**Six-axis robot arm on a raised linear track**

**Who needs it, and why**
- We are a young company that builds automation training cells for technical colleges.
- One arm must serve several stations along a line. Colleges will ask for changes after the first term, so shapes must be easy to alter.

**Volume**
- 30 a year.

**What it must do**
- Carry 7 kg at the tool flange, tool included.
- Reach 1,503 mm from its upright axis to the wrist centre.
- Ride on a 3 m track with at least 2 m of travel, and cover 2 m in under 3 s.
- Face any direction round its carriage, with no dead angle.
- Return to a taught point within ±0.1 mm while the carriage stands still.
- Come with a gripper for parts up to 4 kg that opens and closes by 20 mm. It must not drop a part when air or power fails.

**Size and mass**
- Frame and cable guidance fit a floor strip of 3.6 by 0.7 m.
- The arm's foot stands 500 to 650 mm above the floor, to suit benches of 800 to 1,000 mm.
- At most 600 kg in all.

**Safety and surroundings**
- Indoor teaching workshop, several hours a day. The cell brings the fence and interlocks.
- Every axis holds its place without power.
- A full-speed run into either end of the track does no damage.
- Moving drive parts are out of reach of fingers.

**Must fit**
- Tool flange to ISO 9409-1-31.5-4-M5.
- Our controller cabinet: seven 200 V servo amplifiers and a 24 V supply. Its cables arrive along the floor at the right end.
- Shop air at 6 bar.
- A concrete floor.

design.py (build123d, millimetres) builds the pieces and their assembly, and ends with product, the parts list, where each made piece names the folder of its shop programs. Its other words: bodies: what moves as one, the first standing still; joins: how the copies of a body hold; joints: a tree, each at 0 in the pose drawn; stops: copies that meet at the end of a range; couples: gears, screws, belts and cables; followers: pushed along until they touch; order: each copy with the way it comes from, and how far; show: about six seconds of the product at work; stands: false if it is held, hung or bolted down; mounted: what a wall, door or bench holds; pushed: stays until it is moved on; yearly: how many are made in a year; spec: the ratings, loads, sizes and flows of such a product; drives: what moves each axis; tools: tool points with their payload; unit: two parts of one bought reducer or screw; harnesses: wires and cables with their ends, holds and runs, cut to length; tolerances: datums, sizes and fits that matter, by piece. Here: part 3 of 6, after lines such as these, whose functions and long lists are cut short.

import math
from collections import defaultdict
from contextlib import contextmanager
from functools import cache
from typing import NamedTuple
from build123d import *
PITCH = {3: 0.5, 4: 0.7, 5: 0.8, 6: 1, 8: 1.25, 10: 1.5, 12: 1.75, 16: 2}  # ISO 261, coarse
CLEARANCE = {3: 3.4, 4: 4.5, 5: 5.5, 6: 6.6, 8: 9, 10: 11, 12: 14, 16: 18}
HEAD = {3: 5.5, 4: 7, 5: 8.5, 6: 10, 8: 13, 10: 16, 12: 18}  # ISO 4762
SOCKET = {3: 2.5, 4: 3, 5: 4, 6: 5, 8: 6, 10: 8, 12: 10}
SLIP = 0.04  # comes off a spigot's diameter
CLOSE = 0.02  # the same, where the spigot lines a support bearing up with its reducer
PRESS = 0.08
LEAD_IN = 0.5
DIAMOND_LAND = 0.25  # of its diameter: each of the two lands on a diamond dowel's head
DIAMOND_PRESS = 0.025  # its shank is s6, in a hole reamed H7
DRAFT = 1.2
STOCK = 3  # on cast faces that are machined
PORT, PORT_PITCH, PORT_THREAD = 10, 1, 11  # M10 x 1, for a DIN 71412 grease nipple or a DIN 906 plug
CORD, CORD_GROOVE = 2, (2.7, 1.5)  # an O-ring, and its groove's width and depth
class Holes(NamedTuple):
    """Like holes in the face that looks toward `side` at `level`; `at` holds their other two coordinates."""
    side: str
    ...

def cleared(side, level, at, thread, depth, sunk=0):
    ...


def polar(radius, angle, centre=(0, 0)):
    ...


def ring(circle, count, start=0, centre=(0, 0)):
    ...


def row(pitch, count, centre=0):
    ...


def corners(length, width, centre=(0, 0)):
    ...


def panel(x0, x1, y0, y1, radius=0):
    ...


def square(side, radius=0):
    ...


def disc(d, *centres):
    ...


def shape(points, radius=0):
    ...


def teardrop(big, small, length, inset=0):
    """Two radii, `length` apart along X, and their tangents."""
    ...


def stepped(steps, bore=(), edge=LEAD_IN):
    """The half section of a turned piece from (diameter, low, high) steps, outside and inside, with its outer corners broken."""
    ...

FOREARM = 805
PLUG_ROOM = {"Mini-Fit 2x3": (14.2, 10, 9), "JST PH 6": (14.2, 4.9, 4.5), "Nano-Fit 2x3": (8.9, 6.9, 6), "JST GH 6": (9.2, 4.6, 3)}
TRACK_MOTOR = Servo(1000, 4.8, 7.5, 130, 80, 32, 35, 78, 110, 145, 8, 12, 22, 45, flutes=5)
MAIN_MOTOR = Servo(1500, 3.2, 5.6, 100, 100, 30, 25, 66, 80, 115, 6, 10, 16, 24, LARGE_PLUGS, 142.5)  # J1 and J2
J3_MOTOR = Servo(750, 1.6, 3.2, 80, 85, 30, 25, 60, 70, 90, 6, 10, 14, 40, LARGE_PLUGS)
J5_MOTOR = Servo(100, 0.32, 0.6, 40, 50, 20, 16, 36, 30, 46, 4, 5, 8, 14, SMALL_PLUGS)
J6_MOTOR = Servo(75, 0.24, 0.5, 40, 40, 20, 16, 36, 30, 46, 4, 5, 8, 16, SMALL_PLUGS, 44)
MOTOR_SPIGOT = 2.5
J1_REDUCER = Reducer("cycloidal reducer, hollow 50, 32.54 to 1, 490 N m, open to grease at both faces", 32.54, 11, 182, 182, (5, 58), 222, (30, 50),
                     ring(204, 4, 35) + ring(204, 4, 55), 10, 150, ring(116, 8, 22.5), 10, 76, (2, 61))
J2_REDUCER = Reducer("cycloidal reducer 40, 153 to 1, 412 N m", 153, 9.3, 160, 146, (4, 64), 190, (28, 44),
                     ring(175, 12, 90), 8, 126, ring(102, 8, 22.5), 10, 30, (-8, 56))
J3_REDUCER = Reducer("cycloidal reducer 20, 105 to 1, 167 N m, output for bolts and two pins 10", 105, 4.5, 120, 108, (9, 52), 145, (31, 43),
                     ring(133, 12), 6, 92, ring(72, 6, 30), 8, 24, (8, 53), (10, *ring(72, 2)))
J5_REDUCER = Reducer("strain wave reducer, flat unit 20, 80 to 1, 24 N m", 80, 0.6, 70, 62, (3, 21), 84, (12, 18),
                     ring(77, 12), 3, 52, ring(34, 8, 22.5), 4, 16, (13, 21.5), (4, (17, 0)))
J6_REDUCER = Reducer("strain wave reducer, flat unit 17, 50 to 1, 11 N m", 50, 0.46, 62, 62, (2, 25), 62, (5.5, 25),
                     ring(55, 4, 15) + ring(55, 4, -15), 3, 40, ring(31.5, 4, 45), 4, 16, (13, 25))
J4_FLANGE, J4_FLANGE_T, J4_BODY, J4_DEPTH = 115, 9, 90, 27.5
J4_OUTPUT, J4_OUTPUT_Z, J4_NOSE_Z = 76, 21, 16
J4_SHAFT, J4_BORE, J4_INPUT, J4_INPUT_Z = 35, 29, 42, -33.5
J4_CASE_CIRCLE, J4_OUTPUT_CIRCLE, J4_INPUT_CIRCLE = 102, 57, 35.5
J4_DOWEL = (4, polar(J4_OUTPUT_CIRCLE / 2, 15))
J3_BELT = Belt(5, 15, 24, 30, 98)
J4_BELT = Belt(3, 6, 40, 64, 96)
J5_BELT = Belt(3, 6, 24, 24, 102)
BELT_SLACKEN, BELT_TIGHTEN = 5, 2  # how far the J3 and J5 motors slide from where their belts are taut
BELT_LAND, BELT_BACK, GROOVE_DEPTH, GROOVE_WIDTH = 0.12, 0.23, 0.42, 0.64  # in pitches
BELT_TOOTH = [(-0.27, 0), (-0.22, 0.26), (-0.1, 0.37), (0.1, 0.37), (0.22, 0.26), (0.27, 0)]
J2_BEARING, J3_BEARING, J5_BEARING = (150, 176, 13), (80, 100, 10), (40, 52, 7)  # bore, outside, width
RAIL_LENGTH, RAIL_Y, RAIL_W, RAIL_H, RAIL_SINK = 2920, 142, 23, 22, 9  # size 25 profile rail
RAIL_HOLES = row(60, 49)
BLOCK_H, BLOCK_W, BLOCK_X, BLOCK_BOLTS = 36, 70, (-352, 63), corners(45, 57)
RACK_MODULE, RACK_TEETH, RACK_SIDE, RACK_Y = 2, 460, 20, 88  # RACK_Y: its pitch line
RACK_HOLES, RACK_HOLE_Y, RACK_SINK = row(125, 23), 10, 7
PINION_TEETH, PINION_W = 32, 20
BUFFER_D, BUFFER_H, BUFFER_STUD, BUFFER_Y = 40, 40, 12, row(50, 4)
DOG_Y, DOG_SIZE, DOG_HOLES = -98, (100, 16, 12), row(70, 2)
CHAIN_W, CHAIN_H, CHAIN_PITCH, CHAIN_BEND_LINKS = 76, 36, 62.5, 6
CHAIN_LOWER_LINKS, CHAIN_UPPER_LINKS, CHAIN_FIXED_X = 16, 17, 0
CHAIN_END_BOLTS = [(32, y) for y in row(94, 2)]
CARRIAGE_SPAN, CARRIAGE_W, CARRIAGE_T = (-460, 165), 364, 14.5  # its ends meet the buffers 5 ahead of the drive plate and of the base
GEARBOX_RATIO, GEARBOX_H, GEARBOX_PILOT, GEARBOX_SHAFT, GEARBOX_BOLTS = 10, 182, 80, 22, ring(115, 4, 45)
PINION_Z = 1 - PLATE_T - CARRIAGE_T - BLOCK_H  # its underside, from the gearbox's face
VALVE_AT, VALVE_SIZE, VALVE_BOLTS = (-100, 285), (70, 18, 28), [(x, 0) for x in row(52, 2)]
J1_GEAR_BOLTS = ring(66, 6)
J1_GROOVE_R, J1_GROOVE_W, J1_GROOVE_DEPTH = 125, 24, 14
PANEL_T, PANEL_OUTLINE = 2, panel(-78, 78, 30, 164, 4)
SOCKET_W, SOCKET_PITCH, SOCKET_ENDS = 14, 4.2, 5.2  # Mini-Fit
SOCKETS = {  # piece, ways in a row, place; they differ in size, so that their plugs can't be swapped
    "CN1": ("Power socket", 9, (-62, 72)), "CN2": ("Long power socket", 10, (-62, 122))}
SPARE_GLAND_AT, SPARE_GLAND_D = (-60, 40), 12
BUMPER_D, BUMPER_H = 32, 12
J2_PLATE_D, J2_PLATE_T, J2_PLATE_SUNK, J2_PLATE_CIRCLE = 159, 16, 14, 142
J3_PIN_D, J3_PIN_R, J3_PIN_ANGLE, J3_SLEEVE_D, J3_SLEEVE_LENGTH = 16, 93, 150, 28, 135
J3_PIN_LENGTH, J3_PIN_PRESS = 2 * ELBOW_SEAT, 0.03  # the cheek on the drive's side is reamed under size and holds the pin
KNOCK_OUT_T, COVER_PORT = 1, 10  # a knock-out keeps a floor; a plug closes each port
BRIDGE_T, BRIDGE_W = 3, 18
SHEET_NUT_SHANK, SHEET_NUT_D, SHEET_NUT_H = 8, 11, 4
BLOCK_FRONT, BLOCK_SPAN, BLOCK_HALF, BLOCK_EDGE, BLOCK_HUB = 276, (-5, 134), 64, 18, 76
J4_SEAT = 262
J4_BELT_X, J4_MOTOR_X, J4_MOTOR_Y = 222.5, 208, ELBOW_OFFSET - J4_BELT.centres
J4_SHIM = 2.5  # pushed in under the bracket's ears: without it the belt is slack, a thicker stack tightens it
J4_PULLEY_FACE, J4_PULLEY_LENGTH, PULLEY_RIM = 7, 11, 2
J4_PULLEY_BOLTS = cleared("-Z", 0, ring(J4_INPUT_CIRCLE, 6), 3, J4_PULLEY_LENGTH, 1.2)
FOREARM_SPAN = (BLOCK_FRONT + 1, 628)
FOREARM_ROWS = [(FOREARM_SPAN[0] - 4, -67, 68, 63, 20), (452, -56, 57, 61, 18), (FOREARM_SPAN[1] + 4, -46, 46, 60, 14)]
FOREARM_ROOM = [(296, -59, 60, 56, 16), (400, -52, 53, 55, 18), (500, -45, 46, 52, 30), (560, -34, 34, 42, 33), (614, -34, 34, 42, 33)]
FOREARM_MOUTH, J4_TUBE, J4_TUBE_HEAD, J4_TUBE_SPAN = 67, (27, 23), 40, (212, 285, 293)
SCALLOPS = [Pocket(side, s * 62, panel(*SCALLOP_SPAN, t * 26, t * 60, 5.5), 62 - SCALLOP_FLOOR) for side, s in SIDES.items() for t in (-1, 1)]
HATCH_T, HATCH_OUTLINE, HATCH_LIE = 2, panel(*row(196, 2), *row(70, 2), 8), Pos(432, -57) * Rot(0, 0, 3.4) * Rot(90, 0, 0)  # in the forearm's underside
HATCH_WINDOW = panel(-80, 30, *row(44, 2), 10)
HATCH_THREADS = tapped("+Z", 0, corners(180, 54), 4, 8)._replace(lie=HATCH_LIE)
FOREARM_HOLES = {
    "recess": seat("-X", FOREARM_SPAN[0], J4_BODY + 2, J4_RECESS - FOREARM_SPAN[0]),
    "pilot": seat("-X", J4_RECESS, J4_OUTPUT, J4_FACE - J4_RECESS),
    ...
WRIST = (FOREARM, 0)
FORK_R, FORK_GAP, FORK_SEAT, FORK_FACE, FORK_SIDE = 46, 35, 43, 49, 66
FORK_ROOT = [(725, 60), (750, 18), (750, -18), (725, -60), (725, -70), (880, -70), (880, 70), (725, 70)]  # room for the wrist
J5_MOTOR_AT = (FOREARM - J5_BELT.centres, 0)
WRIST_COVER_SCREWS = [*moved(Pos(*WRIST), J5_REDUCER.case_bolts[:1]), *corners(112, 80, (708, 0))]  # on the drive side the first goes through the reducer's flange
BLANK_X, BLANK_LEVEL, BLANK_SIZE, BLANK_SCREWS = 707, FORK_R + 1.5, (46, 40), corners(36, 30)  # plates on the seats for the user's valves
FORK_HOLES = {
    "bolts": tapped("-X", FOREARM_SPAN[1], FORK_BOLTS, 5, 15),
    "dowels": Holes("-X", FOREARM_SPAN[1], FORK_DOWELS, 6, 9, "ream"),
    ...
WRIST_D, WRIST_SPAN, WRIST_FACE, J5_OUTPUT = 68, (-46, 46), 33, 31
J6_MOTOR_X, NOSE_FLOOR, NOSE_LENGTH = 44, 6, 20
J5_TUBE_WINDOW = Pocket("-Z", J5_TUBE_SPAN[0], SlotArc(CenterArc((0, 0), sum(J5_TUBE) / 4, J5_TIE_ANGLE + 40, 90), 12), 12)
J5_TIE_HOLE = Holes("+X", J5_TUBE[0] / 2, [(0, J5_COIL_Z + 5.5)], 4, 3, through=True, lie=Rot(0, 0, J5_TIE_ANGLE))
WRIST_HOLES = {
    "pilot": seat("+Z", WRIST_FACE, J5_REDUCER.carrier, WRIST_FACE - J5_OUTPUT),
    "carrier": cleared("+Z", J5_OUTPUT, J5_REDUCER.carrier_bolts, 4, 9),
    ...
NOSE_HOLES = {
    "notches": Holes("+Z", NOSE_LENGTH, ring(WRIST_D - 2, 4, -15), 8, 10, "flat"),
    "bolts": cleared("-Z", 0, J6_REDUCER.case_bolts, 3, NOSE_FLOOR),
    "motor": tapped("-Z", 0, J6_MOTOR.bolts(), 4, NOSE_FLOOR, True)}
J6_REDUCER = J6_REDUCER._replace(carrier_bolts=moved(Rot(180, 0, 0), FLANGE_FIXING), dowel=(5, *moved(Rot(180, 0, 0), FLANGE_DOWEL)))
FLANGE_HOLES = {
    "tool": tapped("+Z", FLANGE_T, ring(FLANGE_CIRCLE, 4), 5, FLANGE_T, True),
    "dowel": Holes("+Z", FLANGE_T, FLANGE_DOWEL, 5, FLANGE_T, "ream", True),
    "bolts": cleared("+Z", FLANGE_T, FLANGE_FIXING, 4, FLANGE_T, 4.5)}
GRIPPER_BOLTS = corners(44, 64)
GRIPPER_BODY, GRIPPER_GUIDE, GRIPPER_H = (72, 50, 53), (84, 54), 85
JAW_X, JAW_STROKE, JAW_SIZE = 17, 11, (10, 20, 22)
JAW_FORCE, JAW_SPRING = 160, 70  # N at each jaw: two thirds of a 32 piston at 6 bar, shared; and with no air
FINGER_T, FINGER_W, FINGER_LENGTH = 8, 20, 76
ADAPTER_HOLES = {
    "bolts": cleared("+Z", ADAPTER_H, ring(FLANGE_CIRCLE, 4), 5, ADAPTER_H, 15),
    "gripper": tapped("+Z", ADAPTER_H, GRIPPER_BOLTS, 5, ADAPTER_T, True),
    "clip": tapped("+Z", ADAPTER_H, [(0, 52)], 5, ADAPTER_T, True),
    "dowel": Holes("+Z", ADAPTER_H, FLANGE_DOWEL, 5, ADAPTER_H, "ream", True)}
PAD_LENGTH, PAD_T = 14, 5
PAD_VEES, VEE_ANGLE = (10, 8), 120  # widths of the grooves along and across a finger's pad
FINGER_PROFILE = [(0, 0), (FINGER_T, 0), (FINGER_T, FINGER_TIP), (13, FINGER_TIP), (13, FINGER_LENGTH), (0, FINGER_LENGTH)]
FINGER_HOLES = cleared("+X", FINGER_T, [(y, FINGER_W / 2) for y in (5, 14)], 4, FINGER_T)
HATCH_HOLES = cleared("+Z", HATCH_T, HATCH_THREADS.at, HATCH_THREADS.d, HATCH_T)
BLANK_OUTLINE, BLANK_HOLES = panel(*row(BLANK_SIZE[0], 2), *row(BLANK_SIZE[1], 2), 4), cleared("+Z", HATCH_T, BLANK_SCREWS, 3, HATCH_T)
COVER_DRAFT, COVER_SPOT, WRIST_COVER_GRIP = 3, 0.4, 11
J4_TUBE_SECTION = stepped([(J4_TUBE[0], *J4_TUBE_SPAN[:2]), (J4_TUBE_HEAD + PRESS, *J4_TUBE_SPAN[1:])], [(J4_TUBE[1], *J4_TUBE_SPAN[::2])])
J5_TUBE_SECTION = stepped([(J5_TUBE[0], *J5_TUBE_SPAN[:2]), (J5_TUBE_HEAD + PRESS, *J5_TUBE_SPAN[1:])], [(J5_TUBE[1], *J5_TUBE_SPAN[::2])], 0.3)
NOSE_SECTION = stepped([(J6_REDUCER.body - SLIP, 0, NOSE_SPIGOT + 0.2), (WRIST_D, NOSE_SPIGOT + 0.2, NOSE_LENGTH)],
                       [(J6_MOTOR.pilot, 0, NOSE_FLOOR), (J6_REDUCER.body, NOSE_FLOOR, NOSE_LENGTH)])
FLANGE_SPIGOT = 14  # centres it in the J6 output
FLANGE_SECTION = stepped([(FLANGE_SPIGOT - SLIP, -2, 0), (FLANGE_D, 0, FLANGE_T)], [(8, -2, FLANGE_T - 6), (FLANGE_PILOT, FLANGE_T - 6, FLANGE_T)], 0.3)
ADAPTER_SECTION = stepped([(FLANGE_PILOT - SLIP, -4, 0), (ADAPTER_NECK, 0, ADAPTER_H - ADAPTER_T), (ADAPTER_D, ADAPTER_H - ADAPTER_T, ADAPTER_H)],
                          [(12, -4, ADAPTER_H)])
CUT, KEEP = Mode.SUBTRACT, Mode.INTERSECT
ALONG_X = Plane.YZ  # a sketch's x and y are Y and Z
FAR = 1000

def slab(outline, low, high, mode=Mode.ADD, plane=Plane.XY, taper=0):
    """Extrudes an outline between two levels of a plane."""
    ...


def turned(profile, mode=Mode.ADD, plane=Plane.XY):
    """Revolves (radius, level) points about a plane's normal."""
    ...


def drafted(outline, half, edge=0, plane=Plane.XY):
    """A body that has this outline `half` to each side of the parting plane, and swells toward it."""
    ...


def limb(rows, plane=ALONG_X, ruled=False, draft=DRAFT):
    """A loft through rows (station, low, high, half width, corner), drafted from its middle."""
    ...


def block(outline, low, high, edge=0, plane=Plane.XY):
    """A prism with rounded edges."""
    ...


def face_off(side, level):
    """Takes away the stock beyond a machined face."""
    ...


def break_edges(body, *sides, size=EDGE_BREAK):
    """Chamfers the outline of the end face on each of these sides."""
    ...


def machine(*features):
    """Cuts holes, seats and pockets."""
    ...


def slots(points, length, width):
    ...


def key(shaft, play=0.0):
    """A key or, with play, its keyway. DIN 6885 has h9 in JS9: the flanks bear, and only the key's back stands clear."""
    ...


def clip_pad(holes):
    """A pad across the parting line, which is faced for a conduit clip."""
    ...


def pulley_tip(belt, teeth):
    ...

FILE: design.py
def pulley_grooves(belt, teeth):
    width, floor = GROOVE_WIDTH * belt.pitch, pulley_tip(belt, teeth) - GROOVE_DEPTH * belt.pitch
    with BuildSketch() as grooves:
        with PolarLocations(floor + width, teeth):
            SlotOverall(2 * width, width)
    return grooves.sketch


def j4_pulley_section():
    """Its one flange guides the belt in front; that of the motor's pulley guides it behind."""
    tip, floor = pulley_tip(J4_BELT, J4_BELT.large), J4_SEAT + J4_INPUT_Z - J4_BELT_X + J4_PULLEY_FACE / 2
    return stepped([(2 * tip, 0, J4_PULLEY_FACE), (2 * (tip + PULLEY_RIM), J4_PULLEY_FACE, J4_PULLEY_LENGTH)],
                   [(J4_BORE - 1, 0, floor), (J4_INPUT, floor, J4_PULLEY_LENGTH)], 0.3)


def make_j4_hollow_pulley():
    with BuildPart() as pulley:
        turned(j4_pulley_section())
        slab(pulley_grooves(J4_BELT, J4_BELT.large), 0, J4_PULLEY_FACE, CUT)
        machine(J4_PULLEY_BOLTS)
    return pulley.part


def make_j4_cable_tube():
    with BuildPart() as tube:
        turned(J4_TUBE_SECTION)
    return tube.part


@cache
def forearm_skin():
    with BuildPart() as skin:
        add(limb(FOREARM_ROWS))
        add(drafted(panel(FOREARM_SPAN[0] - 2, FOREARM_SPAN[1] + 2, -FAR, FAR), BLOCK_HALF + 2), mode=KEEP)
    return skin.part


@cache
def forearm_core():
    with BuildPart() as core:
        add(limb(FOREARM_ROOM, ruled=True))
        slab(disc(J4_TUBE_HEAD - 2 * STOCK), FOREARM_SPAN[0] - 40, FOREARM_ROOM[1][0], plane=ALONG_X)
        slab(disc(FOREARM_MOUTH), FOREARM_ROOM[-1][0] - 10, FOREARM_SPAN[1] + 40, plane=ALONG_X)
        slab(HATCH_WINDOW, -20, 0, plane=Plane(HATCH_LIE))
        slab(offset(HATCH_OUTLINE, 1.5, mode=Mode.PRIVATE), 0, 20, plane=Plane(HATCH_LIE))
    return core.part


def make_forearm():
    with BuildPart() as arm:
        add(forearm_skin())
        add(forearm_core(), mode=CUT)
        face_off("-X", FOREARM_SPAN[0])
        face_off("+X", FOREARM_SPAN[1])
        break_edges(arm, "-X", "+X")
        machine(*SCALLOPS, *FOREARM_HOLES.values(), HATCH_THREADS)
    return arm.part


def make_forearm_hatch():
    with BuildPart() as plate:
        slab(HATCH_OUTLINE, 0, HATCH_T)
        machine(HATCH_HOLES)
    return plate.part


def make_blanking_plate():
    with BuildPart() as plate:
        slab(BLANK_OUTLINE, 0, HATCH_T)
        machine(BLANK_HOLES)
    return plate.part


def fork_outline(rear, inset=0, corner=1):
    with BuildSketch() as outline:
        add(panel(rear + inset, FOREARM, inset - FORK_R, FORK_R - inset))
        add(disc(2 * (FORK_R - inset), WRIST))
        fillet(outline.vertices().group_by(Axis.X)[0], corner)
    return outline.sketch


@cache
def wrist_fork_skin():
    with BuildPart() as skin:
        add(drafted(fork_outline(FOREARM_SPAN[1] - STOCK), FORK_FACE + STOCK))
        add(clip_pad(FORK_HOLES["clip"]))
        add(drafted(panel(*row(BLANK_SIZE[0], 2, BLANK_X), *row(2 * (BLANK_LEVEL + STOCK), 2), 2), BLANK_SIZE[1] / 2 + 1))
    return skin.part


@cache
def wrist_fork_core():
    rear = FOREARM_SPAN[1]
    with BuildPart() as core:
        add(block(panel(rear + 14, 730, -33, 33, 14), -40, 40, 5))
        slab(Pos(*J5_MOTOR_AT) * panel(-24 - BELT_TIGHTEN, 24 + BELT_SLACKEN, -24, 24, 6), 0, FORK_FACE + 25, taper=DRAFT)
        slab(panel(rear + 16, 728, -31, 31, 14), 0, FORK_FACE + 25, plane=-Plane.XY, taper=DRAFT)
        slab(disc(56), rear - 30, rear + 30, plane=ALONG_X)
    return core.part


def wrist_fork_gap_core():
    return drafted(shape(FORK_ROOT, 4), FORK_GAP)


def make_wrist_fork():
    with BuildPart() as fork:
        add(wrist_fork_skin())
        add(wrist_fork_core(), mode=CUT)
        add(wrist_fork_gap_core(), mode=CUT)
        for side, level in (("+Z", FORK_FACE), ("-Z", -FORK_FACE), ("-X", FOREARM_SPAN[1]), ("+Y", FORK_HOLES["clip"].level)):
            face_off(side, level)
        for s in (-1, 1):
            slab(panel(*row(BLANK_SIZE[0] + 4, 2, BLANK_X), s * BLANK_LEVEL, s * FAR), -FAR, FAR, CUT)
        machine(*FORK_HOLES.values())
    return fork.part


def make_wrist_cover():
    depth = FORK_SIDE - FORK_FACE
    with BuildPart() as room:
        slab(fork_outline(FOREARM_SPAN[1] + 1, 2.5, 7), 0, depth - 2)
        fillet(room.faces().sort_by(Axis.Z)[-1].edges(), 6)
        slab(disc(11, *WRIST_COVER_SCREWS), 0, depth, CUT)
    with BuildPart() as cover:
        slab(fork_outline(FOREARM_SPAN[1] + 1, 0, 9), 0, depth)
        fillet(cover.faces().sort_by(Axis.Z)[-1].edges(), 8)
        add(room.part, mode=CUT)
        machine(cleared("+Z", depth, WRIST_COVER_SCREWS, 3, depth, depth - WRIST_COVER_GRIP))
    return cover.part


@cache
def wrist_housing_skin():
    with BuildPart() as skin:
        slab(disc(WRIST_D), WRIST_SPAN[0] - 1, WRIST_SPAN[1] + STOCK + 2, plane=ALONG_X)
        fillet(skin.edges().filter_by(GeomType.CIRCLE).sort_by(Axis.X)[0], 21)
        add(drafted(panel(WRIST_SPAN[0] + 0.5, WRIST_SPAN[1] + STOCK, -FAR, FAR), WRIST_FACE + STOCK), mode=KEEP)
        add(drafted(disc(J5_BEARING[1] + 10), WRIST_FACE + STOCK))
    return skin.part


@cache
def wrist_housing_core():
    with BuildPart() as core:
        add(limb([(x, -22.5, 22.5, 22.5, 6) for x in (J6_MOTOR_X - J6_MOTOR.length - 3, WRIST_SPAN[1] + 35)], ruled=True))
        slab(disc(J5_BEARING[0]), 0, WRIST_FACE + 25, plane=-Plane.XY, taper=DRAFT)
    return core.part


def make_wrist_housing():
    with BuildPart() as housing:
        add(wrist_housing_skin())
        add(wrist_housing_core(), mode=CUT)
        for side, level in (("+Z", WRIST_FACE), ("-Z", -WRIST_FACE), ("+X", WRIST_SPAN[1])):
            face_off(side, level)
        machine(*WRIST_HOLES.values())
    return housing.part


def make_j5_cable_tube():
    with BuildPart() as tube:
        turned(J5_TUBE_SECTION)
        machine(J5_TUBE_WINDOW, J5_TIE_HOLE)
    return tube.part


def make_wrist_nose():
    with BuildPart() as nose:
        turned(NOSE_SECTION)
        machine(*NOSE_HOLES.values())
    return nose.part


def make_tool_flange():
    with BuildPart() as flange:
        turned(FLANGE_SECTION)
        machine(*FLANGE_HOLES.values())
    return flange.part


def make_hand_adapter():
    with BuildPart() as adapter:
        turned(ADAPTER_SECTION)
        machine(*ADAPTER_HOLES.values())
    return adapter.part


def finger_outline():
    with BuildSketch() as outline:
        add(shape(FINGER_PROFILE))
        fillet([v for v in outline.vertices().group_by(Axis.Y)[1] if round(v.X) == FINGER_T], 4.5)
    return outline.sketch


def make_finger():
    with BuildPart() as finger:
        slab(finger_outline(), 0, FINGER_W)
        machine(FINGER_HOLES)
    return finger.part


def make_finger_pad():
    """Its back lies on z = 0, and Y runs along the finger."""
    with BuildPart() as pad:
        slab(panel(*row(FINGER_W, 2), *row(PAD_LENGTH, 2), 1), 0, PAD_T, taper=DRAFT)
        for width, plane in zip(PAD_VEES, (Plane.XZ, ALONG_X)):
            depth = width / 2 / math.tan(math.radians(VEE_ANGLE / 2))
            slab(shape([(-width / 2, PAD_T), (0, PAD_T - depth), (width / 2, PAD_T)]), -FINGER_W, FINGER_W, CUT, plane)
    return pad.part


# ---------------------------------------------------------------- bought: standard parts

def hexagon(flats):
    with BuildSketch() as outline:
        RegularPolygon(flats / 2, 6, major_radius=False)
    return outline.sketch


def shank(d, length):
    tip = min(0.12 * d, 0.6)
    return [(0, -length), (d / 2 - tip, -length), (d / 2, tip - length), (d / 2, 0)]


@cache
def make_screw(d, length):
    """ISO 4762."""
    with BuildPart() as screw:
        turned([*shank(d, length), (HEAD[d] / 2, 0), (HEAD[d] / 2, 0.9 * d), (0.45 * HEAD[d], d), (0, d)])
        slab(hexagon(SOCKET[d]), 0.45 * d, d, CUT)
    return screw.part


@cache
def make_button_screw(d, length):
    """ISO 7380."""
    with BuildPart() as screw:
        turned([*shank(d, length), (0.95 * d, 0), (0.95 * d, 0.08 * d), (0.86 * d, 0.22 * d), (0.39 * d, 0.55 * d), (0, 0.55 * d)])
        slab(hexagon(d / 2 + 0.5), 0.22 * d, d, CUT)
    return screw.part


@cache
def make_set_screw(d, length):
    """ISO 4026."""
    with BuildPart() as screw:
        turned([*shank(d, length), (0, 0)])
        slab(hexagon(d / 2), -0.52 * d, 0, CUT)
    return screw.part


@cache
def make_dowel(d, length):
    """ISO 2338 and ISO 8734."""
    with BuildPart() as pin:
        turned(stepped([(d, 0, length)], edge=d / 10))
    return pin.part


def make_diamond_dowel(d, length, head):
    """A round shank that is pressed in, and a head that is relieved along X and bears on two lands across it."""
    land = DIAMOND_LAND * d / 2
    half = [(land, -d), (land, -0.48 * d), (0.36 * d, 0), (land, 0.48 * d), (land, d)]
    with BuildPart() as pin:
        turned(stepped([(d + DIAMOND_PRESS, 0, length - head), (d - CLOSE, length - head, length)], edge=d / 10))
        slab(square(3 * d) - shape(half + [(-x, -y) for x, y in half]), length - head, length, CUT)
    return pin.part


@cache
def make_ring(bore, outside, width, edge=0):
    with BuildPart() as part:
        turned(stepped([(outside, 0, width)], [(bore, 0, width)], edge))
    return part.part


def make_nut(d, flats, height):
    with BuildPart() as nut:
        turned(stepped([(flats / math.cos(math.pi / 6), 0, height)], edge=height / 10))
        slab(hexagon(flats), 0, height, KEEP)
        slab(disc(d), 0, height, CUT)
    return nut.part


def make_press_nut():
    """Drawn over the tips of its knurl."""
    with BuildPart() as nut:
        turned(stepped([(SHEET_NUT_D, -SHEET_NUT_H, 0), (SHEET_NUT_SHANK + PRESS, 0, BRIDGE_T)], edge=0.3))
        slab(disc(5), -SHEET_NUT_H, BRIDGE_T, CUT)
    return nut.part


ANCHOR_LENGTH, POST_STUD = 75, 8


def make_anchor_stud():
    with BuildPart() as stud:
        turned(stepped([(16, -ANCHOR_LENGTH, 0)]))
    return stud.part


def make_standoff(d, flats, length, stud):
    with BuildPart() as post:
        turned([*shank(d, stud), (0, 0)])
        slab(hexagon(flats), 0, length)
        slab(disc(d), length - stud - 1, length, CUT)
    return post.part


def make_bearing_ring(bearing, outer):
    bore, outside, width = bearing
    pitch, ball = (bore + outside) / 2, (outside - bore) / 4
    with BuildPart() as race:
        add(make_ring(pitch + 0.6 * ball, outside, width, 0.4) if outer else make_ring(bore, pitch - 0.6 * ball, width, 0.4))
        with Locations((0, 0, width / 2)):
            Torus(pitch / 2, 0.52 * ball, mode=CUT)
    return race.part


def make_bearing_balls(bearing):
    bore, outside, width = bearing
    pitch, ball = (bore + outside) / 2, (outside - bore) / 4
    with BuildPart() as balls:
        add(Pos(0, 0, width / 2 - 0.2 * ball) * make_ring(pitch - 0.35 * ball, pitch + 0.35 * ball, 0.8 * ball))
        with Locations((0, 0, width / 2)):
            with PolarLocations(pitch / 2, round(1.5 * pitch / ball)):
                Sphere(ball / 2)
    return balls.part


BEARING_SEAL_T, BEARING_SEAL_SUNK = 0.8, 0.5


def make_bearing_seal(bearing):
    bore, outside, _ = bearing
    pitch, ball = (bore + outside) / 2, (outside - bore) / 4
    return make_ring(pitch - 0.6 * ball - 0.3, pitch + 0.6 * ball + 0.3, BEARING_SEAL_T)


def make_o_ring(bore):
    with BuildPart() as seal:
        Torus((bore + CORD) / 2, CORD / 2)
    return seal.part


PLUG_LENGTH = 8
GREASE_NIPPLE_D = 10  # thread, major diameter
GREASE_NIPPLE_DEEP = 5.5  # length of the thread
GREASE_NIPPLE_AF = 11  # hexagon, across flats
GREASE_NIPPLE_BODY = 3  # height of the hexagon
GREASE_NIPPLE_ANGLE = 0  # the head's lean from the thread's axis
GREASE_NIPPLE_Z = 3  # height at which the head's axis leaves the thread's
GREASE_NIPPLE_OUT = 0  # along the head's axis to its foot
GREASE_NIPPLE_HEAD = 6.5  # diameter of the head's bead, which the coupler grips


def make_grease_nipple_nipple():
    lean = math.radians(GREASE_NIPPLE_ANGLE)
    along = (math.sin(lean), 0, math.cos(lean))
    with BuildPart() as nipple:
        Cylinder(GREASE_NIPPLE_D / 2, GREASE_NIPPLE_DEEP, align=(Align.CENTER, Align.CENTER, Align.MAX))
        chamfer(nipple.edges().group_by(Axis.Z)[0], 0.6)
        with BuildSketch():
            RegularPolygon(GREASE_NIPPLE_AF / 2, 6, major_radius=False, rotation=30)  # a flat faces +x
        extrude(amount=GREASE_NIPPLE_BODY)
        with BuildSketch(Plane(origin=(0, 0, GREASE_NIPPLE_Z), x_dir=(along[2], 0, -along[0]), z_dir=(0, -1, 0))):  # half the head
            f = GREASE_NIPPLE_OUT
            Polygon((0, 0), (3, 0), (3, f), (2.45, f + 1.4), (2.45, f + 2.8), (GREASE_NIPPLE_HEAD / 2, f + 3.8), (GREASE_NIPPLE_HEAD / 2, f + 4.9), (1.6, f + 7.5), (0, f + 7.5), align=None)
        revolve(axis=Axis((0, 0, GREASE_NIPPLE_Z), along))
        with Locations(Plane(origin=(0, 0, GREASE_NIPPLE_Z), x_dir=(along[2], 0, -along[0]), z_dir=along).offset(GREASE_NIPPLE_OUT + 7.5)):
            Cylinder(1, 1, mode=Mode.SUBTRACT)
            with Locations((0, 0, -0.9)):
                Sphere(0.9)  # the ball that closes it
        with Locations((0, 0, -GREASE_NIPPLE_DEEP)):
            Cylinder(1.25, GREASE_NIPPLE_DEEP + GREASE_NIPPLE_Z, align=(Align.CENTER, Align.CENTER, Align.MIN), mode=Mode.SUBTRACT)
    return nipple.part


def make_shim():
    with BuildPart() as shim:
        slab(disc(10), 0, J4_SHIM)
        slab(slots([(4, 0)], 8 + CLEARANCE[4], CLEARANCE[4]), 0, J4_SHIM, CUT)
    return shim.part


def make_stop_pad():
    with BuildPart() as pad:
        turned(stepped([(J1_GROOVE_W, 0, J1_GROOVE_DEPTH)]))
    return pad.part


CLIP_BAND, CLIP_TAB, CLIP_STAND, WASHER_T = 2.5, 2, 25, 1


def clip_centre(d):
    return d / 2 + 9, 0, d / 2 + CLIP_BAND


def make_conduit_clip(d, screw=5):
    """A lined P-clip: its screw at the origin, its eye along Y."""
    x, _, z = clip_centre(d)
    with BuildPart() as clip:
        slab(panel(-7.5, x, -7.5, 7.5, 4), 0, CLIP_TAB)
        slab(disc(d + 2 * CLIP_BAND - 0.2, (x, z)), -9, 9, plane=Plane.XZ)
        slab(disc(d, (x, z)), -9, 9, CUT, Plane.XZ)
        slab(disc(CLEARANCE[screw]), 0, CLIP_TAB, CUT)
    return clip.part


GLAND_BORE = 39


def make_cable_gland():
    with BuildPart() as gland:
        turned(stepped([(40, -12, 0), (45, 0, 50)], edge=1.5))
        for low, high in ((0, 8), (22, 41)):
            slab(hexagon(48), low, high)
        turned([(0, -12), (16, -12), (16, 20), (GLAND_BORE / 2, 20), (GLAND_BORE / 2, 50), (0, 50)], CUT)
    return gland.part


def make_spare_gland():
    with BuildPart() as gland:
        turned(stepped([(SPARE_GLAND_D, -9, 0), (14, 0, 16)], edge=1))
        for low, high in ((0, 4), (7, 13)):
            slab(hexagon(15), low, high)
        slab(disc(7), -9, 4, CUT)
    return gland.part


PORT_PLUG_HEAD, PORT_PLUG_BARB, PORT_PLUG_DEEP = 13, 0.3, 9


def make_port_plug():
    """The long ramp of its four fingers wedges behind the cover."""
    radius, head = COVER_PORT / 2 - 0.05, PORT_PLUG_HEAD / 2
    with BuildPart() as plug:
        turned([(0, 0), (radius - 1.05, 0), (radius - 1.05, -PORT_PLUG_DEEP), (radius - 0.5, -PORT_PLUG_DEEP), (COVER_PORT / 2 + PORT_PLUG_BARB, -3.8),
                (radius, -0.4), (radius, 0), (head, 0), (head, 1.2), (head - 2, 1.5), (0, 1.5)])
        with BuildSketch(Plane.XY.offset(-0.8)):
            with PolarLocations(radius, 4):
                Rectangle(5, 1.4)
        extrude(amount=-PORT_PLUG_DEEP, mode=CUT)
    return plug.part


def make_grommet():
    with BuildPart() as grommet:
        turned(stepped([(24, -2, 0), (20, 0, PANEL_T), (24, PANEL_T, PANEL_T + 2)], [(15, -2, PANEL_T + 2)]))
    return grommet.part


SOCKET_SPAN = (-10, 13)

def make_power_socket(name):
    contacts = SOCKETS[name][1] * SOCKET_PITCH
    with BuildPart() as socket:
        slab(panel(*row(SOCKET_W, 2), *row(contacts + SOCKET_ENDS, 2)), *SOCKET_SPAN)
        slab(panel(*row(SOCKET_W + 4, 2), *row(contacts + SOCKET_ENDS + 4, 2)), PANEL_T, PANEL_T + 2)
        barb = SOCKET_W / 2
        slab(shape([(-barb, -4), (barb, -4), (barb + 0.6, -0.1), (-barb - 0.6, -0.1)]), -6, 6, plane=Plane.XZ)
        for low in (SOCKET_SPAN[0], SOCKET_SPAN[1] - 9):
            slab(panel(-5, 5, *row(contacts + 1.8, 2)), low, low + 9, CUT)
    return socket.part


# ---------------------------------------------------------------- bought: track

def rail_section(play):
    wide, waist = RAIL_W / 2 + play, 8.3 + play
    half = [(wide, -play), (wide, 10), (waist, 12.8), (waist, 15), (wide, 17.6), (wide, RAIL_H - 1 + play), (wide - 1, RAIL_H + play)]
    return shape(half + [(-y, z) for y, z in half[::-1]])


def make_rail():
    with BuildPart() as rail:
        slab(rail_section(0), *row(RAIL_LENGTH, 2), plane=ALONG_X)
        machine(cleared("+Z", RAIL_H, [(x, 0) for x in RAIL_HOLES], 6, RAIL_H, RAIL_SINK))
    return rail.part


BLOCK_STEEL, BLOCK_CAP = 78.6, 13
CAP_SCREWS = [(y, 20) for y in row(35, 2)]
CAP_THREADS = [Holes(side, s * BLOCK_STEEL / 2, CAP_SCREWS, 3, 8, "flat") for side, s in (("+X", 1), ("-X", -1))]


def make_guide_block():
    half = [(23.5, 5.5), (23.5, 22), (BLOCK_W / 2, 22), (BLOCK_W / 2, BLOCK_H - 1), (BLOCK_W / 2 - 1, BLOCK_H)]
    with BuildPart() as guide:
        slab(shape(half + [(-y, z) for y, z in half[::-1]]), *row(BLOCK_STEEL, 2), plane=ALONG_X)
        slab(rail_section(0.15), -FAR, FAR, CUT, ALONG_X)
        slab(disc(8, *BLOCK_BOLTS), 22, BLOCK_H, CUT)
        machine(*CAP_THREADS)
    return guide.part


def make_guide_end_cap():
    with BuildPart() as cap:
        slab(panel(-23, 23, 5.5, BLOCK_H - 1.5, 2), BLOCK_STEEL / 2, BLOCK_STEEL / 2 + BLOCK_CAP, plane=ALONG_X)
        slab(rail_section(0.15), -FAR, FAR, CUT, ALONG_X)
        slab(disc(6, (0, 29)), BLOCK_STEEL / 2 + 1, BLOCK_STEEL / 2 + BLOCK_CAP + 8, plane=ALONG_X)  # grease nipple
        machine(cleared("+X", BLOCK_STEEL / 2 + BLOCK_CAP, CAP_SCREWS, 3, BLOCK_CAP, 3))
    return cap.part


def make_rack():
    """Its pitch line is the X axis; the teeth point to -Y, with a gap at x = 0."""
    pitch, flank = math.pi * RACK_MODULE, math.tan(math.radians(20))
    root, tip = 1.25 * RACK_MODULE, -RACK_MODULE
    teeth = [(x + s * (pitch / 4 + y * flank), y) for x in row(pitch, RACK_TEETH) for s, y in ((-1, root), (-1, tip), (1, tip), (1, root))]
    end = pitch * RACK_TEETH / 2
    with BuildPart() as rack:
        slab(Face(Wire.make_polygon([(-end, root), *teeth, (end, root), (end, RACK_SIDE + tip), (-end, RACK_SIDE + tip)])), 0, RACK_SIDE)
        machine(cleared("+Z", RACK_SIDE, [(x, RACK_HOLE_Y) for x in RACK_HOLES], 6, RACK_SIDE, RACK_SINK))
    return rack.part


def make_buffer(d, height):
    with BuildPart() as buffer:
        turned([*shank(8, BUFFER_STUD), (d / 2, 0), (d / 2, height - 3), (d / 2 - 3, height), (0, height)])
    return buffer.part


CHAIN_CHEEK = 6


def make_energy_chain():
    """Its links as they lie with the carriage at this place: from the fixed end toward -X, up, and back."""
    with BuildPart() as link:
        for s in (-1, 1):
            inner, outer = s * (CHAIN_W / 2 - CHAIN_CHEEK), s * CHAIN_W / 2
            slab(panel(5, CHAIN_PITCH - 5, *row(CHAIN_H - 0.4, 2), 4), inner, outer, plane=Plane.XZ)
            slab(disc(CHAIN_H - 8), inner + s, outer - s, plane=Plane.XZ)
            slab(panel(*row(22, 2, CHAIN_PITCH / 2), *row(CHAIN_W - 2, 2)), s * (CHAIN_H / 2 - 3), s * (CHAIN_H / 2 - 0.5))
    places, place = [], Rot(0, 0, 180)
    for k in range(CHAIN_LOWER_LINKS + CHAIN_BEND_LINKS - 1 + CHAIN_UPPER_LINKS):
        if 0 <= k - CHAIN_LOWER_LINKS < CHAIN_BEND_LINKS:
            place = place * Rot(0, -180 / CHAIN_BEND_LINKS, 0)
        places.append(place)
        place = place * Pos(CHAIN_PITCH, 0, 0)
    with BuildPart() as chain:
        with Locations(*places):
            add(link.part)
    return chain.part


def make_chain_end():
    """A steel stirrup round the last link, with its floor at -Z."""
    with BuildPart() as end:
        slab(panel(16, 46, *row(CHAIN_W + 30, 2)), -CHAIN_H / 2, 3 - CHAIN_H / 2)
        for s in (-1, 1):
            slab(panel(-20, 46, s * CHAIN_W / 2, s * (CHAIN_W / 2 + 2)), -CHAIN_H / 2, CHAIN_H / 2 - 4)
        slab(disc(CLEARANCE[5], *CHAIN_END_BOLTS), -CHAIN_H, 0, CUT)
        slab(slots([(CHAIN_END_BOLTS[0][0], y) for y in row(20, 2)], 10, 4), -CHAIN_H, 0, CUT)  # for a cable tie
    return end.part


def make_gearbox_housing():
    with BuildPart() as housing:
        slab(square(104, 8), 0, 53)
        turned([(0, -10), (GEARBOX_PILOT / 2 - SLIP / 2, -10), (GEARBOX_PILOT / 2 - SLIP / 2, 0), (46, 53), (38, 62), (38, 88), (0, 88)])
        slab(square(86, 8), 88, 100)
        slab(disc(8, *GEARBOX_BOLTS), 0, 16, CUT)
        turned(stepped([(30.2, -10, 10), (60.6, 10, 96), (25, 96, 100)], edge=0), CUT)
    return housing.part


def make_gearbox_adapter():
    with BuildPart() as adapter:
        turned(stepped([(107, 100, GEARBOX_H - 20), (165, GEARBOX_H - 20, GEARBOX_H)],
                       [(16.2, 100, 125), (41, 125, GEARBOX_H - 4), (TRACK_MOTOR.pilot, GEARBOX_H - 4, GEARBOX_H)], 1))
        slab(disc(8, *TRACK_MOTOR.bolts()), GEARBOX_H - 16, GEARBOX_H, CUT)
    return adapter.part


def make_gearbox_output():
    with BuildPart() as shaft:
        turned(stepped([(GEARBOX_SHAFT - SLIP, PINION_Z + 0.5, PINION_Z + PINION_W), (30, PINION_Z + PINION_W, 10.3), (60, 10.3, 95.7)]))
        slab(key(GEARBOX_SHAFT), PINION_Z + 2, PINION_Z + PINION_W - 1)
        slab(disc(8), PINION_Z, PINION_Z + 19, CUT)
    return shaft.part


def keyed_bore(shaft, low, high):
    slab(disc(shaft + SLIP), low, high, CUT)
    slab(key(shaft, SLIP), low, high, CUT)


def make_gearbox_sun_shaft():
    with BuildPart() as shaft:
        turned(stepped([(24, 96, 99.7), (16, 99.7, 125.3), (40, 125.3, GEARBOX_H - 6)]))
        keyed_bore(TRACK_MOTOR.shaft, GEARBOX_H - TRACK_MOTOR.reach - 1, GEARBOX_H)
    return shaft.part


SENSOR_REACH, SENSOR_TOP = CARRIAGE_T + BLOCK_H - DOG_SIZE[2] - 2, 16


def make_proximity_switch():
    with BuildPart() as switch:
        turned(stepped([(12, -SENSOR_REACH, SENSOR_TOP)]))
    return switch.part


def make_air_valve():
    length, width, height = VALVE_SIZE
    with BuildPart() as valve:
        slab(panel(*row(length, 2), *row(width, 2), 2), 0, 12)
        slab(panel(-20, 20, *row(width, 2), 2), 12, height)
        slab(disc(CLEARANCE[3], *VALVE_BOLTS), 0, height, CUT)
        machine(Holes("-X", -length / 2, [(0, 7)], 8, 7, "flat"))  # M8 socket of the coils
    return valve.part


# ---------------------------------------------------------------- bought: motors, reducers, belts

def motor_section(motor):
    """Square, with a flute at each corner for a flange screw."""
    with BuildSketch() as outline:
        Rectangle(motor.side, motor.side)
        flute = HEAD[motor.screw] + 1
        with PolarLocations(motor.circle / 2 + flute, 4, 45):
            SlotCenterToCenter(2 * flute, flute, mode=CUT)
        Circle(0.675 * motor.side, mode=KEEP)
        for y in row(14, motor.flutes):
            with PolarLocations(motor.side / 2, 4):
                add(panel(-4, 4, y - 3.5, y + 3.5, 2), mode=CUT)
    return outline.sketch


def motor_sockets(motor):
    """Where the power plug and the encoder plug go in: Z out of the socket, X along its row."""
    if motor.plugs_aside:
        out = motor.cap / 2 if motor.plugs_aside > motor.stator + motor.brake else motor.side / 2
        return [Location(Plane((out, y, -motor.plugs_aside), (0, 0, 1), (1, 0, 0))) for y in row(motor.side / 4.5, 2)]
    return [Location(Plane((x, 0, -motor.length), (0, 1, 0), (0, 0, -1))) for x in row(motor.cap / 2.5, 2)]


def cut_sockets(motor):
    for plug, place in zip(motor.plugs, motor_sockets(motor)):
        length, width, depth = PLUG_ROOM[plug]
        slab(panel(*row(length, 2), *row(width, 2)), -depth, 0, CUT, Plane(place))


TRACK_SOCKET, TRACK_SOCKET_H = Pos(0, -TRACK_MOTOR.side / 2 - 8, -45) * Rot(90, 0, 0), 14  # M23, on the far side


def make_stator(motor):
    with BuildPart() as stator:
        slab(square(motor.side), -motor.ear, 0)
        slab(disc(1.35 * motor.side), -motor.ear, 0, KEEP)
        slab(motor_section(motor), -motor.stator, -motor.ear)
        turned(stepped([(motor.pilot - SLIP, -1, MOTOR_SPIGOT)]))
        slab(disc(CLEARANCE[motor.screw], *motor.bolts()), -motor.ear, 0, CUT)
        slab(disc(motor.shaft + 0.2), -motor.stator, MOTOR_SPIGOT, CUT)
        slab(disc(0.5 * motor.side + 1), -motor.stator, -motor.ear - 3, CUT)
        cut_sockets(motor)
        if motor is TRACK_MOTOR:
            turned(stepped([(26, -TRACK_SOCKET_H, 0)]), plane=Plane(TRACK_SOCKET))
    return stator.part


def make_rotor(motor):
    rear, front = 0.3 - motor.stator, -motor.ear - 3.3
    with BuildPart() as rotor:
        turned(stepped([(motor.shaft, -motor.stator - motor.brake - 4, rear), (0.5 * motor.side, rear, front), (motor.shaft, front, motor.reach)]))
        slab(key(motor.shaft), MOTOR_SPIGOT + 2, motor.reach - 1)
    return rotor.part


def make_brake(motor):
    with BuildPart() as brake:
        slab(motor_section(motor), -motor.stator - motor.brake, -motor.stator)
        slab(disc(motor.shaft + 0.2), -motor.length, 0, CUT)
        cut_sockets(motor)
    return brake.part


def make_encoder(motor):
    with BuildPart() as encoder:
        slab(square(motor.cap, 0.22 * motor.cap if motor.side > 50 else 16), -motor.length, motor.encoder - motor.length)
        fillet(encoder.faces().sort_by(Axis.Z)[0].edges(), motor.cap / 20)
        slab(disc(motor.shaft + 1), motor.encoder - motor.length - 5, 0, CUT)
        cut_sockets(motor)
    return encoder.part


def is_flat(unit):
    return "strain wave" in unit.name


def main_bearing(unit):
    """Bore, outside and width of a reducer's output bearings, and their levels."""
    width = round(0.09 * unit.carrier + 1)
    levels = [unit.span[0] + 4] if is_flat(unit) else [unit.span[0] + 8, unit.span[1] - 8 - width]
    return (unit.carrier + 0.2, round(1.13 * unit.carrier), width), levels


def grease_ports(unit):
    """Inlet and outlet in the flange of a reducer that is sealed on both sides."""
    at = ring((unit.flange + unit.tail) / 2, 2, 45) if unit in (J2_REDUCER, J3_REDUCER) else []
    return Holes("+Z", unit.flange_span[1], at, PORT, 10, "flat")


def make_reducer_case(unit):
    (low, high), (under, over) = unit.span, unit.flange_span
    (_, outside, width), levels = main_bearing(unit)
    with BuildPart() as case:
        turned(stepped([(unit.body - SLIP, low, over)]))
        turned(stepped([(unit.tail - SLIP, under, high)]))
        if unit.flange > unit.body:
            turned(stepped([(unit.flange, under, over)]))
        else:
            slab(disc(HEAD[unit.case_screw] + 0.5, *unit.case_bolts), low, under, CUT)
        slab(disc(unit.case_screw if unit is J1_REDUCER else CLEARANCE[unit.case_screw], *unit.case_bolts), under, over, CUT)
        slab(disc(unit.carrier + 0.6), low, high - 2 * is_flat(unit), CUT)
        slab(disc(unit.shaft + 0.2), low, high, CUT)
        for level in levels:
            slab(disc(outside), level, level + width, CUT)
        slab(disc(outside), low, levels[0] - 1.5, CUT)  # for the output's lip seal
        ports = grease_ports(unit)
        if ports.at:
            slab(disc(outside), levels[1] + width + 1.5, high, CUT)  # for the rear lip seal
            machine(ports)
            slab(disc(3, (0, over - ports.depth + 1)), *row(math.dist(*ports.at), 2), CUT, ALONG_X.rotated((0, 0, 45)))
    return case.part


def make_main_bearing(unit):
    return make_ring(*main_bearing(unit)[0], LEAD_IN)


def make_lip_seal(bore, outside, width):
    """Drawn free: its lip is smaller than the shaft, and its rim larger than the seat."""
    wall, lip, rim = (outside - bore) / 8, bore / 2 - 0.3, outside / 2 + 0.1
    with BuildPart() as seal:
        turned([(bore / 2, 0), (rim, 0), (rim, width), (rim - wall, width), (rim - wall, width / 3),
                (bore / 2 + 1.5 * wall, width / 3), (bore / 2 + wall, 0.8 * width), (lip, 0.8 * width)])
    return seal.part


def make_output_seal(unit):
    (_, outside, _), levels = main_bearing(unit)
    return make_lip_seal(unit.carrier, outside, levels[0] - 1.5 - unit.span[0])


FLAT_CARRIER = 12.5


def input_collar(unit, play=0.0, mode=Mode.ADD):
    """Locates the input shaft in the carrier."""
    slab(disc(unit.shaft + 6 + 2 * play), *row(8 + 2 * play, 2, unit.span[1] - 20), mode)


def make_reducer_carrier(unit):
    with BuildPart() as carrier:
        if is_flat(unit):
            turned(stepped([(unit.carrier - SLIP, 0, FLAT_CARRIER)]))
            slab(disc(unit.carrier_screw, *unit.carrier_bolts), 0, 8, CUT)
            slab(disc(FLANGE_SPIGOT), 0, 3, CUT)
            slab(disc(*unit.dowel), 0, 7, CUT)
        else:
            turned(stepped([(unit.carrier - SLIP, 0, unit.span[1])], [(unit.shaft + 0.2, 0, unit.span[1])]))
            input_collar(unit, 0.1, CUT)
            machine(cleared("+Z", unit.span[1], unit.carrier_bolts, unit.carrier_screw, unit.span[1], unit.span[1] - unit.carrier_grip))
            if unit.dowel:
                slab(disc(*unit.dowel), 0, 8, CUT)
            if unit is J1_REDUCER:
                slab(disc(6, *ring(92, 2)), 0, unit.span[1], CUT)
                slab(disc(6, (0, sum(unit.span) / 2)), -FAR, FAR, CUT, ALONG_X)
    return carrier.part


def make_j1_reducer_input():
    low, high = J1_REDUCER.shaft_span
    with BuildPart() as shaft:
        turned(stepped([(J1_REDUCER.shaft - SLIP, low, high)]))
        input_collar(J1_REDUCER)
        slab(disc(50), low, high, CUT)
        slab(disc(4, *J1_GEAR_BOLTS), high - 9, high, CUT)
    return shaft.part


def make_j2_reducer_input():
    with BuildPart() as shaft:
        turned(stepped([(J2_REDUCER.shaft, *J2_REDUCER.shaft_span)]))
        input_collar(J2_REDUCER)
        keyed_bore(MAIN_MOTOR.shaft, -J2_PLATE_SUNK, MAIN_MOTOR.reach - J2_PLATE_SUNK + 1)
    return shaft.part


def pulley_stub(unit, shaft, belt):
    high = unit.shaft_span[1]
    turned(stepped([(unit.shaft, *unit.shaft_span), (shaft, high, high + belt.width + 4.5)]))
    slab(key(shaft), high + 1, high + belt.width + 3.5)


def wave_generator(unit):
    with BuildSketch() as cam:
        Ellipse(0.47 * unit.carrier, 0.45 * unit.carrier)
    slab(cam.sketch, unit.shaft_span[0], unit.span[1] - 2.3)


def make_j3_reducer_input():
    with BuildPart() as shaft:
        pulley_stub(J3_REDUCER, J3_MOTOR.shaft, J3_BELT)
        input_collar(J3_REDUCER)
    return shaft.part


def make_j5_reducer_input():
    with BuildPart() as shaft:
        pulley_stub(J5_REDUCER, J5_MOTOR.shaft, J5_BELT)
        wave_generator(J5_REDUCER)
    return shaft.part


def make_j6_reducer_input():
    with BuildPart() as shaft:
        turned(stepped([(J6_REDUCER.shaft, *J6_REDUCER.shaft_span)]))
        wave_generator(J6_REDUCER)
        keyed_bore(J6_MOTOR.shaft, *J6_REDUCER.shaft_span)
    return shaft.part


def make_j4_reducer_case():
    with BuildPart() as case:
        turned(stepped([(J4_BODY - SLIP, -J4_DEPTH, 0), (J4_FLANGE, 0, J4_FLANGE_T), (J4_BODY, J4_FLANGE_T, J4_NOSE_Z)],
                       [(J4_SHAFT + 0.6, -J4_DEPTH, 2), (J4_OUTPUT + 0.6, 2, J4_NOSE_Z)]))
        slab(disc(CLEARANCE[4], *ring(J4_CASE_CIRCLE, 12)), 0, J4_FLANGE_T, CUT)
    return case.part


def make_j4_reducer_output():
    with BuildPart() as output:
        turned(stepped([(J4_OUTPUT - SLIP, 2.3, J4_OUTPUT_Z)], [(J4_SHAFT + 0.6, 2.3, J4_OUTPUT_Z)]))
        slab(disc(4, *ring(J4_OUTPUT_CIRCLE, 12)), J4_OUTPUT_Z - 6, J4_OUTPUT_Z, CUT)
        slab(disc(*J4_DOWEL), J4_OUTPUT_Z - 7, J4_OUTPUT_Z, CUT)
    return output.part


def make_j4_reducer_input():
    with BuildPart() as shaft:
        turned(stepped([(J4_INPUT - SLIP, J4_INPUT_Z, -J4_DEPTH - 0.4), (J4_SHAFT, -J4_DEPTH - 0.4, J4_OUTPUT_Z + 1)], [(J4_BORE, J4_INPUT_Z, J4_OUTPUT_Z + 1)]))
        slab(disc(3, *ring(J4_INPUT_CIRCLE, 6)), J4_INPUT_Z, J4_INPUT_Z + 4.5, CUT)
    return shaft.part


def belt_lie(belt):
    """The pitch radii, the direction from each pulley's middle to where the upper run touches it, and that run's length."""
    small, large = belt.radius(belt.small), belt.radius(belt.large)
    lean = math.asin((large - small) / belt.centres)
    return small, large, 90 + math.degrees(lean), belt.centres * math.cos(lean)


def pulley_turns(belt):
    """How the two pulleys stand so that their grooves take the belt's teeth."""
    _, large, top, run = belt_lie(belt)
    return Rot(0, 0, top), Rot(0, 0, (top + math.degrees(run / large)) % (360 / belt.large))


def make_belt(belt):
    small, large, top, run = belt_lie(belt)
    far, wrap = (belt.centres, 0), large * math.radians(2 * top)

    def point(s, out):
        s %= belt.teeth * belt.pitch
        if s < run:
            return polar(s, top - 90, polar(small + out, top))
        if s < run + wrap:
            return polar(large + out, top - math.degrees((s - run) / large), far)
        if s < 2 * run + wrap:
            return polar(s - run - wrap, -top - 90, polar(large + out, -top, far))
        return polar(small + out, -top - math.degrees((s - 2 * run - wrap) / small))

    teeth = [point((k + along) * belt.pitch, -(BELT_LAND + deep) * belt.pitch) for k in range(belt.teeth) for along, deep in BELT_TOOTH]
    with BuildPart() as loop:
        slab(teardrop(small, large, belt.centres, -BELT_BACK * belt.pitch), *row(belt.width, 2))
        slab(Face(Wire.make_polygon(teeth)), *row(belt.width, 2), CUT)
    return loop.part


def make_pulley(belt, teeth, shaft, flanges):
    tip, face = pulley_tip(belt, teeth), belt.width / 2 + 0.5
    with BuildPart() as pulley:
        slab(disc(2 * tip), -face - 1, face + 1)
        slab(pulley_grooves(belt, teeth), -face - 1, face + 1, CUT)
        for low in (-face - 1, face)[:flanges]:
            slab(disc(2 * (tip + PULLEY_RIM)), low, low + 1)
        keyed_bore(shaft, -face - 1, face + 1)
        slab(disc(3), 0, tip + 2, CUT, ALONG_X)  # for a set screw on the key
    return pulley.part


# ---------------------------------------------------------------- bought: gripper

GRIPPER_EAR, GRIPPER_PINION, GRIPPER_PIVOT, GRIPPER_SOCKET_Z = 6, 10, 4, 65
# A check valve covers both air ports: it keeps the closing air in until the opening air lifts it, or a button vents it
CHECK_VALVE_T, CHECK_VALVE_W, CHECK_VALVE_SPAN, CHECK_VENT = 12, 32, (73, 84), (6, 3)
AIR_PORT_X = -GRIPPER_GUIDE[0] / 2 - CHECK_VALVE_T


def make_gripper_body():
    length, width, height = GRIPPER_BODY
    with BuildPart() as body:
        slab(panel(*row(length, 2), *row(width, 2), 4), 0, height)
        slab(panel(-29, 29, -38, 38, 6), 0, GRIPPER_EAR)
        slab(disc(CLEARANCE[5], *GRIPPER_BOLTS), 0, GRIPPER_EAR, CUT)
        for x, y in corners(20, width):  # grooves for the reed switches
            slab(Pos(x, y) * square(5), GRIPPER_EAR + 2, height, CUT)
    return body.part


def jaw_slider(play):
    half = [(14 + play, -14 - play), (14 + play, -6 + play), (10 + play, -6 + play), (10 + play, 0)]
    return shape([(y, GRIPPER_H + z) for y, z in half + [(-y, z) for y, z in half[::-1]]])


def make_gripper_guide():
    with BuildPart() as guide:
        add(block(panel(*row(GRIPPER_GUIDE[0], 2), *row(GRIPPER_GUIDE[1], 2), 10), GRIPPER_BODY[2], GRIPPER_H, 2))
        slab(panel(AIR_PORT_X, 3 - GRIPPER_GUIDE[0] / 2, *row(CHECK_VALVE_W, 2)), *CHECK_VALVE_SPAN)
        slab(disc(CHECK_VENT[0], (AIR_PORT_X + CHECK_VALVE_T / 2, sum(CHECK_VALVE_SPAN) / 2)), 0, CHECK_VALVE_W / 2 + CHECK_VENT[1], plane=Plane.XZ)
        for s in (-1, 1):
            slab(jaw_slider(0.05), s * (JAW_X - JAW_SIZE[0] / 2 - JAW_STROKE), s * (JAW_X + 19), CUT, ALONG_X)
        slab(panel(-JAW_X - 9, JAW_X + 9, -10.1, 10.1), GRIPPER_H - 20.1, GRIPPER_H - 14, CUT)
        slab(disc(GRIPPER_PIVOT + SLIP), GRIPPER_H - 28, GRIPPER_H - 20, CUT)
        machine(Holes("-X", -GRIPPER_GUIDE[0] / 2, [(0, GRIPPER_SOCKET_Z)], 8, 7, "flat"))  # M8 socket of the reed switches
    return guide.part


def make_gripper_pinion():
    with BuildPart() as wheel:
        turned(stepped([(GRIPPER_PIVOT, GRIPPER_H - 27.9, GRIPPER_H - 20), (GRIPPER_PINION, GRIPPER_H - 20, GRIPPER_H - 14.2)], edge=0.2))
    return wheel.part


def make_gripper_jaw():
    length, width, height = JAW_SIZE
    with BuildPart() as jaw:
        slab(jaw_slider(0), JAW_X - length / 2, JAW_X + 19, plane=ALONG_X)
        slab(panel(*row(length, 2, JAW_X), *row(width, 2)), GRIPPER_H, GRIPPER_H + height)
        slab(panel(-3, JAW_X + 8, GRIPPER_PINION / 2 + 0.1, 10), GRIPPER_H - 20, GRIPPER_H - 14.5)  # its rack
        slab(panel(JAW_X - 4, JAW_X + 8, GRIPPER_PINION / 2 + 0.1, 10), GRIPPER_H - 15, GRIPPER_H - 13)
        slab(disc(4, *((0, GRIPPER_H + 2 + y) for y, _ in FINGER_HOLES.at)), 0, FAR, CUT, ALONG_X)
    return jaw.part


# ---------------------------------------------------------------- list of pieces

WHITE, YELLOW, BLACK = "#e6e1d8 paint", "#f2b705 paint", "#1c1c1e paint"
S235, A356, ALUMINIUM = "mild steel S235", "aluminium A356", "aluminium 6061-T6"  # the links leave the foundry heat-treated to T6
PIECES = {}


def made(material, finish, *names):
    for name in names:
        PIECES[name] = {"folder": name.lower().replace(" ", "_"), "material": material, "finish": finish}


def bought(name, unit, material, finish, grams, threads=(), **more):
    PIECES[name] = {"bought": unit, "material": material, "finish": finish, "grams": round(grams, 1), **({"threads": list(threads)} if threads else {}), **more}


def threads(d, points, start, end, male=False, pitch=None):
    return [{"male": male, "d": d, "pitch": pitch or PITCH[d], "from": [x, y, start], "to": [x, y, end]} for x, y in points]


def cross_thread(d, start, end, y=0, z=0):
    return {"male": False, "d": d, "pitch": PITCH[d], "from": [start, y, z], "to": [end, y, z]}


MIDDLE = [(0, 0)]
made(S235, BLACK, "Foot plate", "Upright", "Gusset", "Head plate", "Tray arm", "Chain tray", "Carriage plate", "Drive plate", "Chain bracket")
made(S235, YELLOW, "Front beam", "Rear beam", "Cross member", "Beam cap")
made(S235, "bright steel", "Front rail seat", "Rear rail seat")
made(S235, "zinc steel", "Switch dog", "Connector panel", "J3 motor plate", "J5 motor plate", "Shoulder bridge", "Elbow bridge")
made("alloy steel 42CrMo4", "blackened steel", "Track pinion", "J1 pinion", "J1 centre gear")
made(S235, WHITE, "Forearm hatch", "Blanking plate")
made("steel C45", "blackened steel", "J1 cable tube", "J1 stop dog", "J2 motor plate")
made("stainless steel 303", "bright steel", "Tool flange")
made("cast iron", WHITE, "Base deck")
made("ductile iron", WHITE, "Turret")
made(A356, WHITE, "Base", "Upper arm", "Elbow block", "Forearm", "Wrist fork", "Wrist housing")
made(A356, "#45474b paint", "Connector box")
made(ALUMINIUM, "aluminium", "Stop bar", "J2 trunnion", "J3 trunnion", "J5 trunnion", "J4 motor bracket", "J4 hollow pulley", "J4 cable tube", "Hand adapter", "Finger")
made(ALUMINIUM, WHITE, "Wrist nose")
made("ABS", "#e6e1d8 plastic", "Shoulder drive cover", "Shoulder cable cover", "Elbow cover")
made("PA12", WHITE, "Belly cover", "Wrist cover")
made("PA12", "black plastic", "Pinion guard")
made("rubber NBR", "grey rubber", "Finger pad")
made("FR4", "green", "Battery board")
made(ALUMINIUM, "aluminium", "J5 cable tube")
made("foam", "black rubber", "Box gasket")
made(S235, "#4f3f33 paint", "Rating plate")
made("aluminium 5052-H32", "aluminium", "J1 well liner")

GUIDE_BLOCK = "linear guide block 25, long flanged, recirculating balls, 32.7 kN"
CHAIN = "energy chain 30 x 64, pitch 62.5, bend radius 115, with end brackets"
GEARBOX = f"planetary gearbox 100, {GEARBOX_RATIO} to 1, 140 N m"
GRIPPER = (f"pneumatic parallel gripper with double-acting cylinder 32, 6 bar, {JAW_FORCE} N a jaw, closing spring that keeps {JAW_SPRING} N a jaw without air, "
           "jaws coupled by rack and pinion, two reed switches, pilot-operated check valve with hand vent on the closing port")
bought("Rail", f"linear guide rail 25, {RAIL_LENGTH} long", "bearing steel", "ground steel", 3.21 * RAIL_LENGTH)
bought("Guide block", GUIDE_BLOCK, "bearing steel", "ground steel", 760, threads(8, BLOCK_BOLTS, BLOCK_H, 22)
       + [cross_thread(3, s * BLOCK_STEEL / 2, s * (BLOCK_STEEL / 2 - 8), *at) for s in (-1, 1) for at in CAP_SCREWS])
bought("Guide end cap", GUIDE_BLOCK, "acetal (POM)", "black plastic", 20)
bought("Rack", f"rack module {RACK_MODULE}, 20 x 20, {RACK_TEETH} teeth, induction hardened", "steel C45", "blackened steel", 7900)
bought("Buffer", f"cellular stop buffer {BUFFER_D} x {BUFFER_H}, steel-faced, 70 J, stud M8", "rubber", "black rubber", 60, threads(8, MIDDLE, 0, -BUFFER_STUD, True))
bought("J1 stop pad", f"polyurethane bumper {J1_GROOVE_W} x {J1_GROOVE_DEPTH}, plain, 90 Shore A", "rubber PU", "black rubber", 8)
bought("J2 bumper", f"polyurethane bumper {BUMPER_D} x {BUMPER_H}, 90 Shore A, stud M8", "rubber PU", "black rubber", 20, threads(8, MIDDLE, 0, -BUFFER_STUD, True))
bought("Dowel 16x180", f"hardened dowel pin {J3_PIN_D} m6 x {J3_PIN_LENGTH}, ISO 8734 type A, 550 to 650 HV", "bearing steel", "ground steel", 284)
bought("J3 stop sleeve", f"polyurethane buffer sleeve {J3_PIN_D} x {J3_SLEEVE_D} x {J3_SLEEVE_LENGTH}, 90 Shore A", "rubber PU", "black rubber", 67)
bought("Energy chain", CHAIN, "PA6-GF30", "black plastic", 2755)
bought("Chain end", CHAIN, "steel", "blackened steel", 120)
bought("Gearbox housing", GEARBOX, "steel", "#8d918f paint", 3100, threads(8, GEARBOX_BOLTS, 0, 16))
bought("Gearbox adapter", GEARBOX, "aluminium", "aluminium", 2100, threads(8, TRACK_MOTOR.bolts(), GEARBOX_H, GEARBOX_H - 16))
bought("Gearbox output", GEARBOX, "alloy steel", "bright steel", 1900, threads(8, MIDDLE, PINION_Z + 0.5, PINION_Z + 19))
bought("Gearbox sun shaft", GEARBOX, "alloy steel", "bright steel", 400)
bought("Gripper body", GRIPPER, "aluminium", "aluminium", 520)
bought("Gripper guide", GRIPPER, "aluminium", "black anodised", 350)
bought("Gripper pinion", GRIPPER, "steel", "bright steel", 4)
bought("Gripper jaw", GRIPPER, "steel", "bright steel", 95,
       [cross_thread(4, *row(JAW_SIZE[0], 2, JAW_X)[::-1], z=GRIPPER_H + 2 + y) for y, _ in FINGER_HOLES.at])
bought("Pinion washer", "shaft end washer 9 x 32 x 4", "steel", "blackened steel", 23)
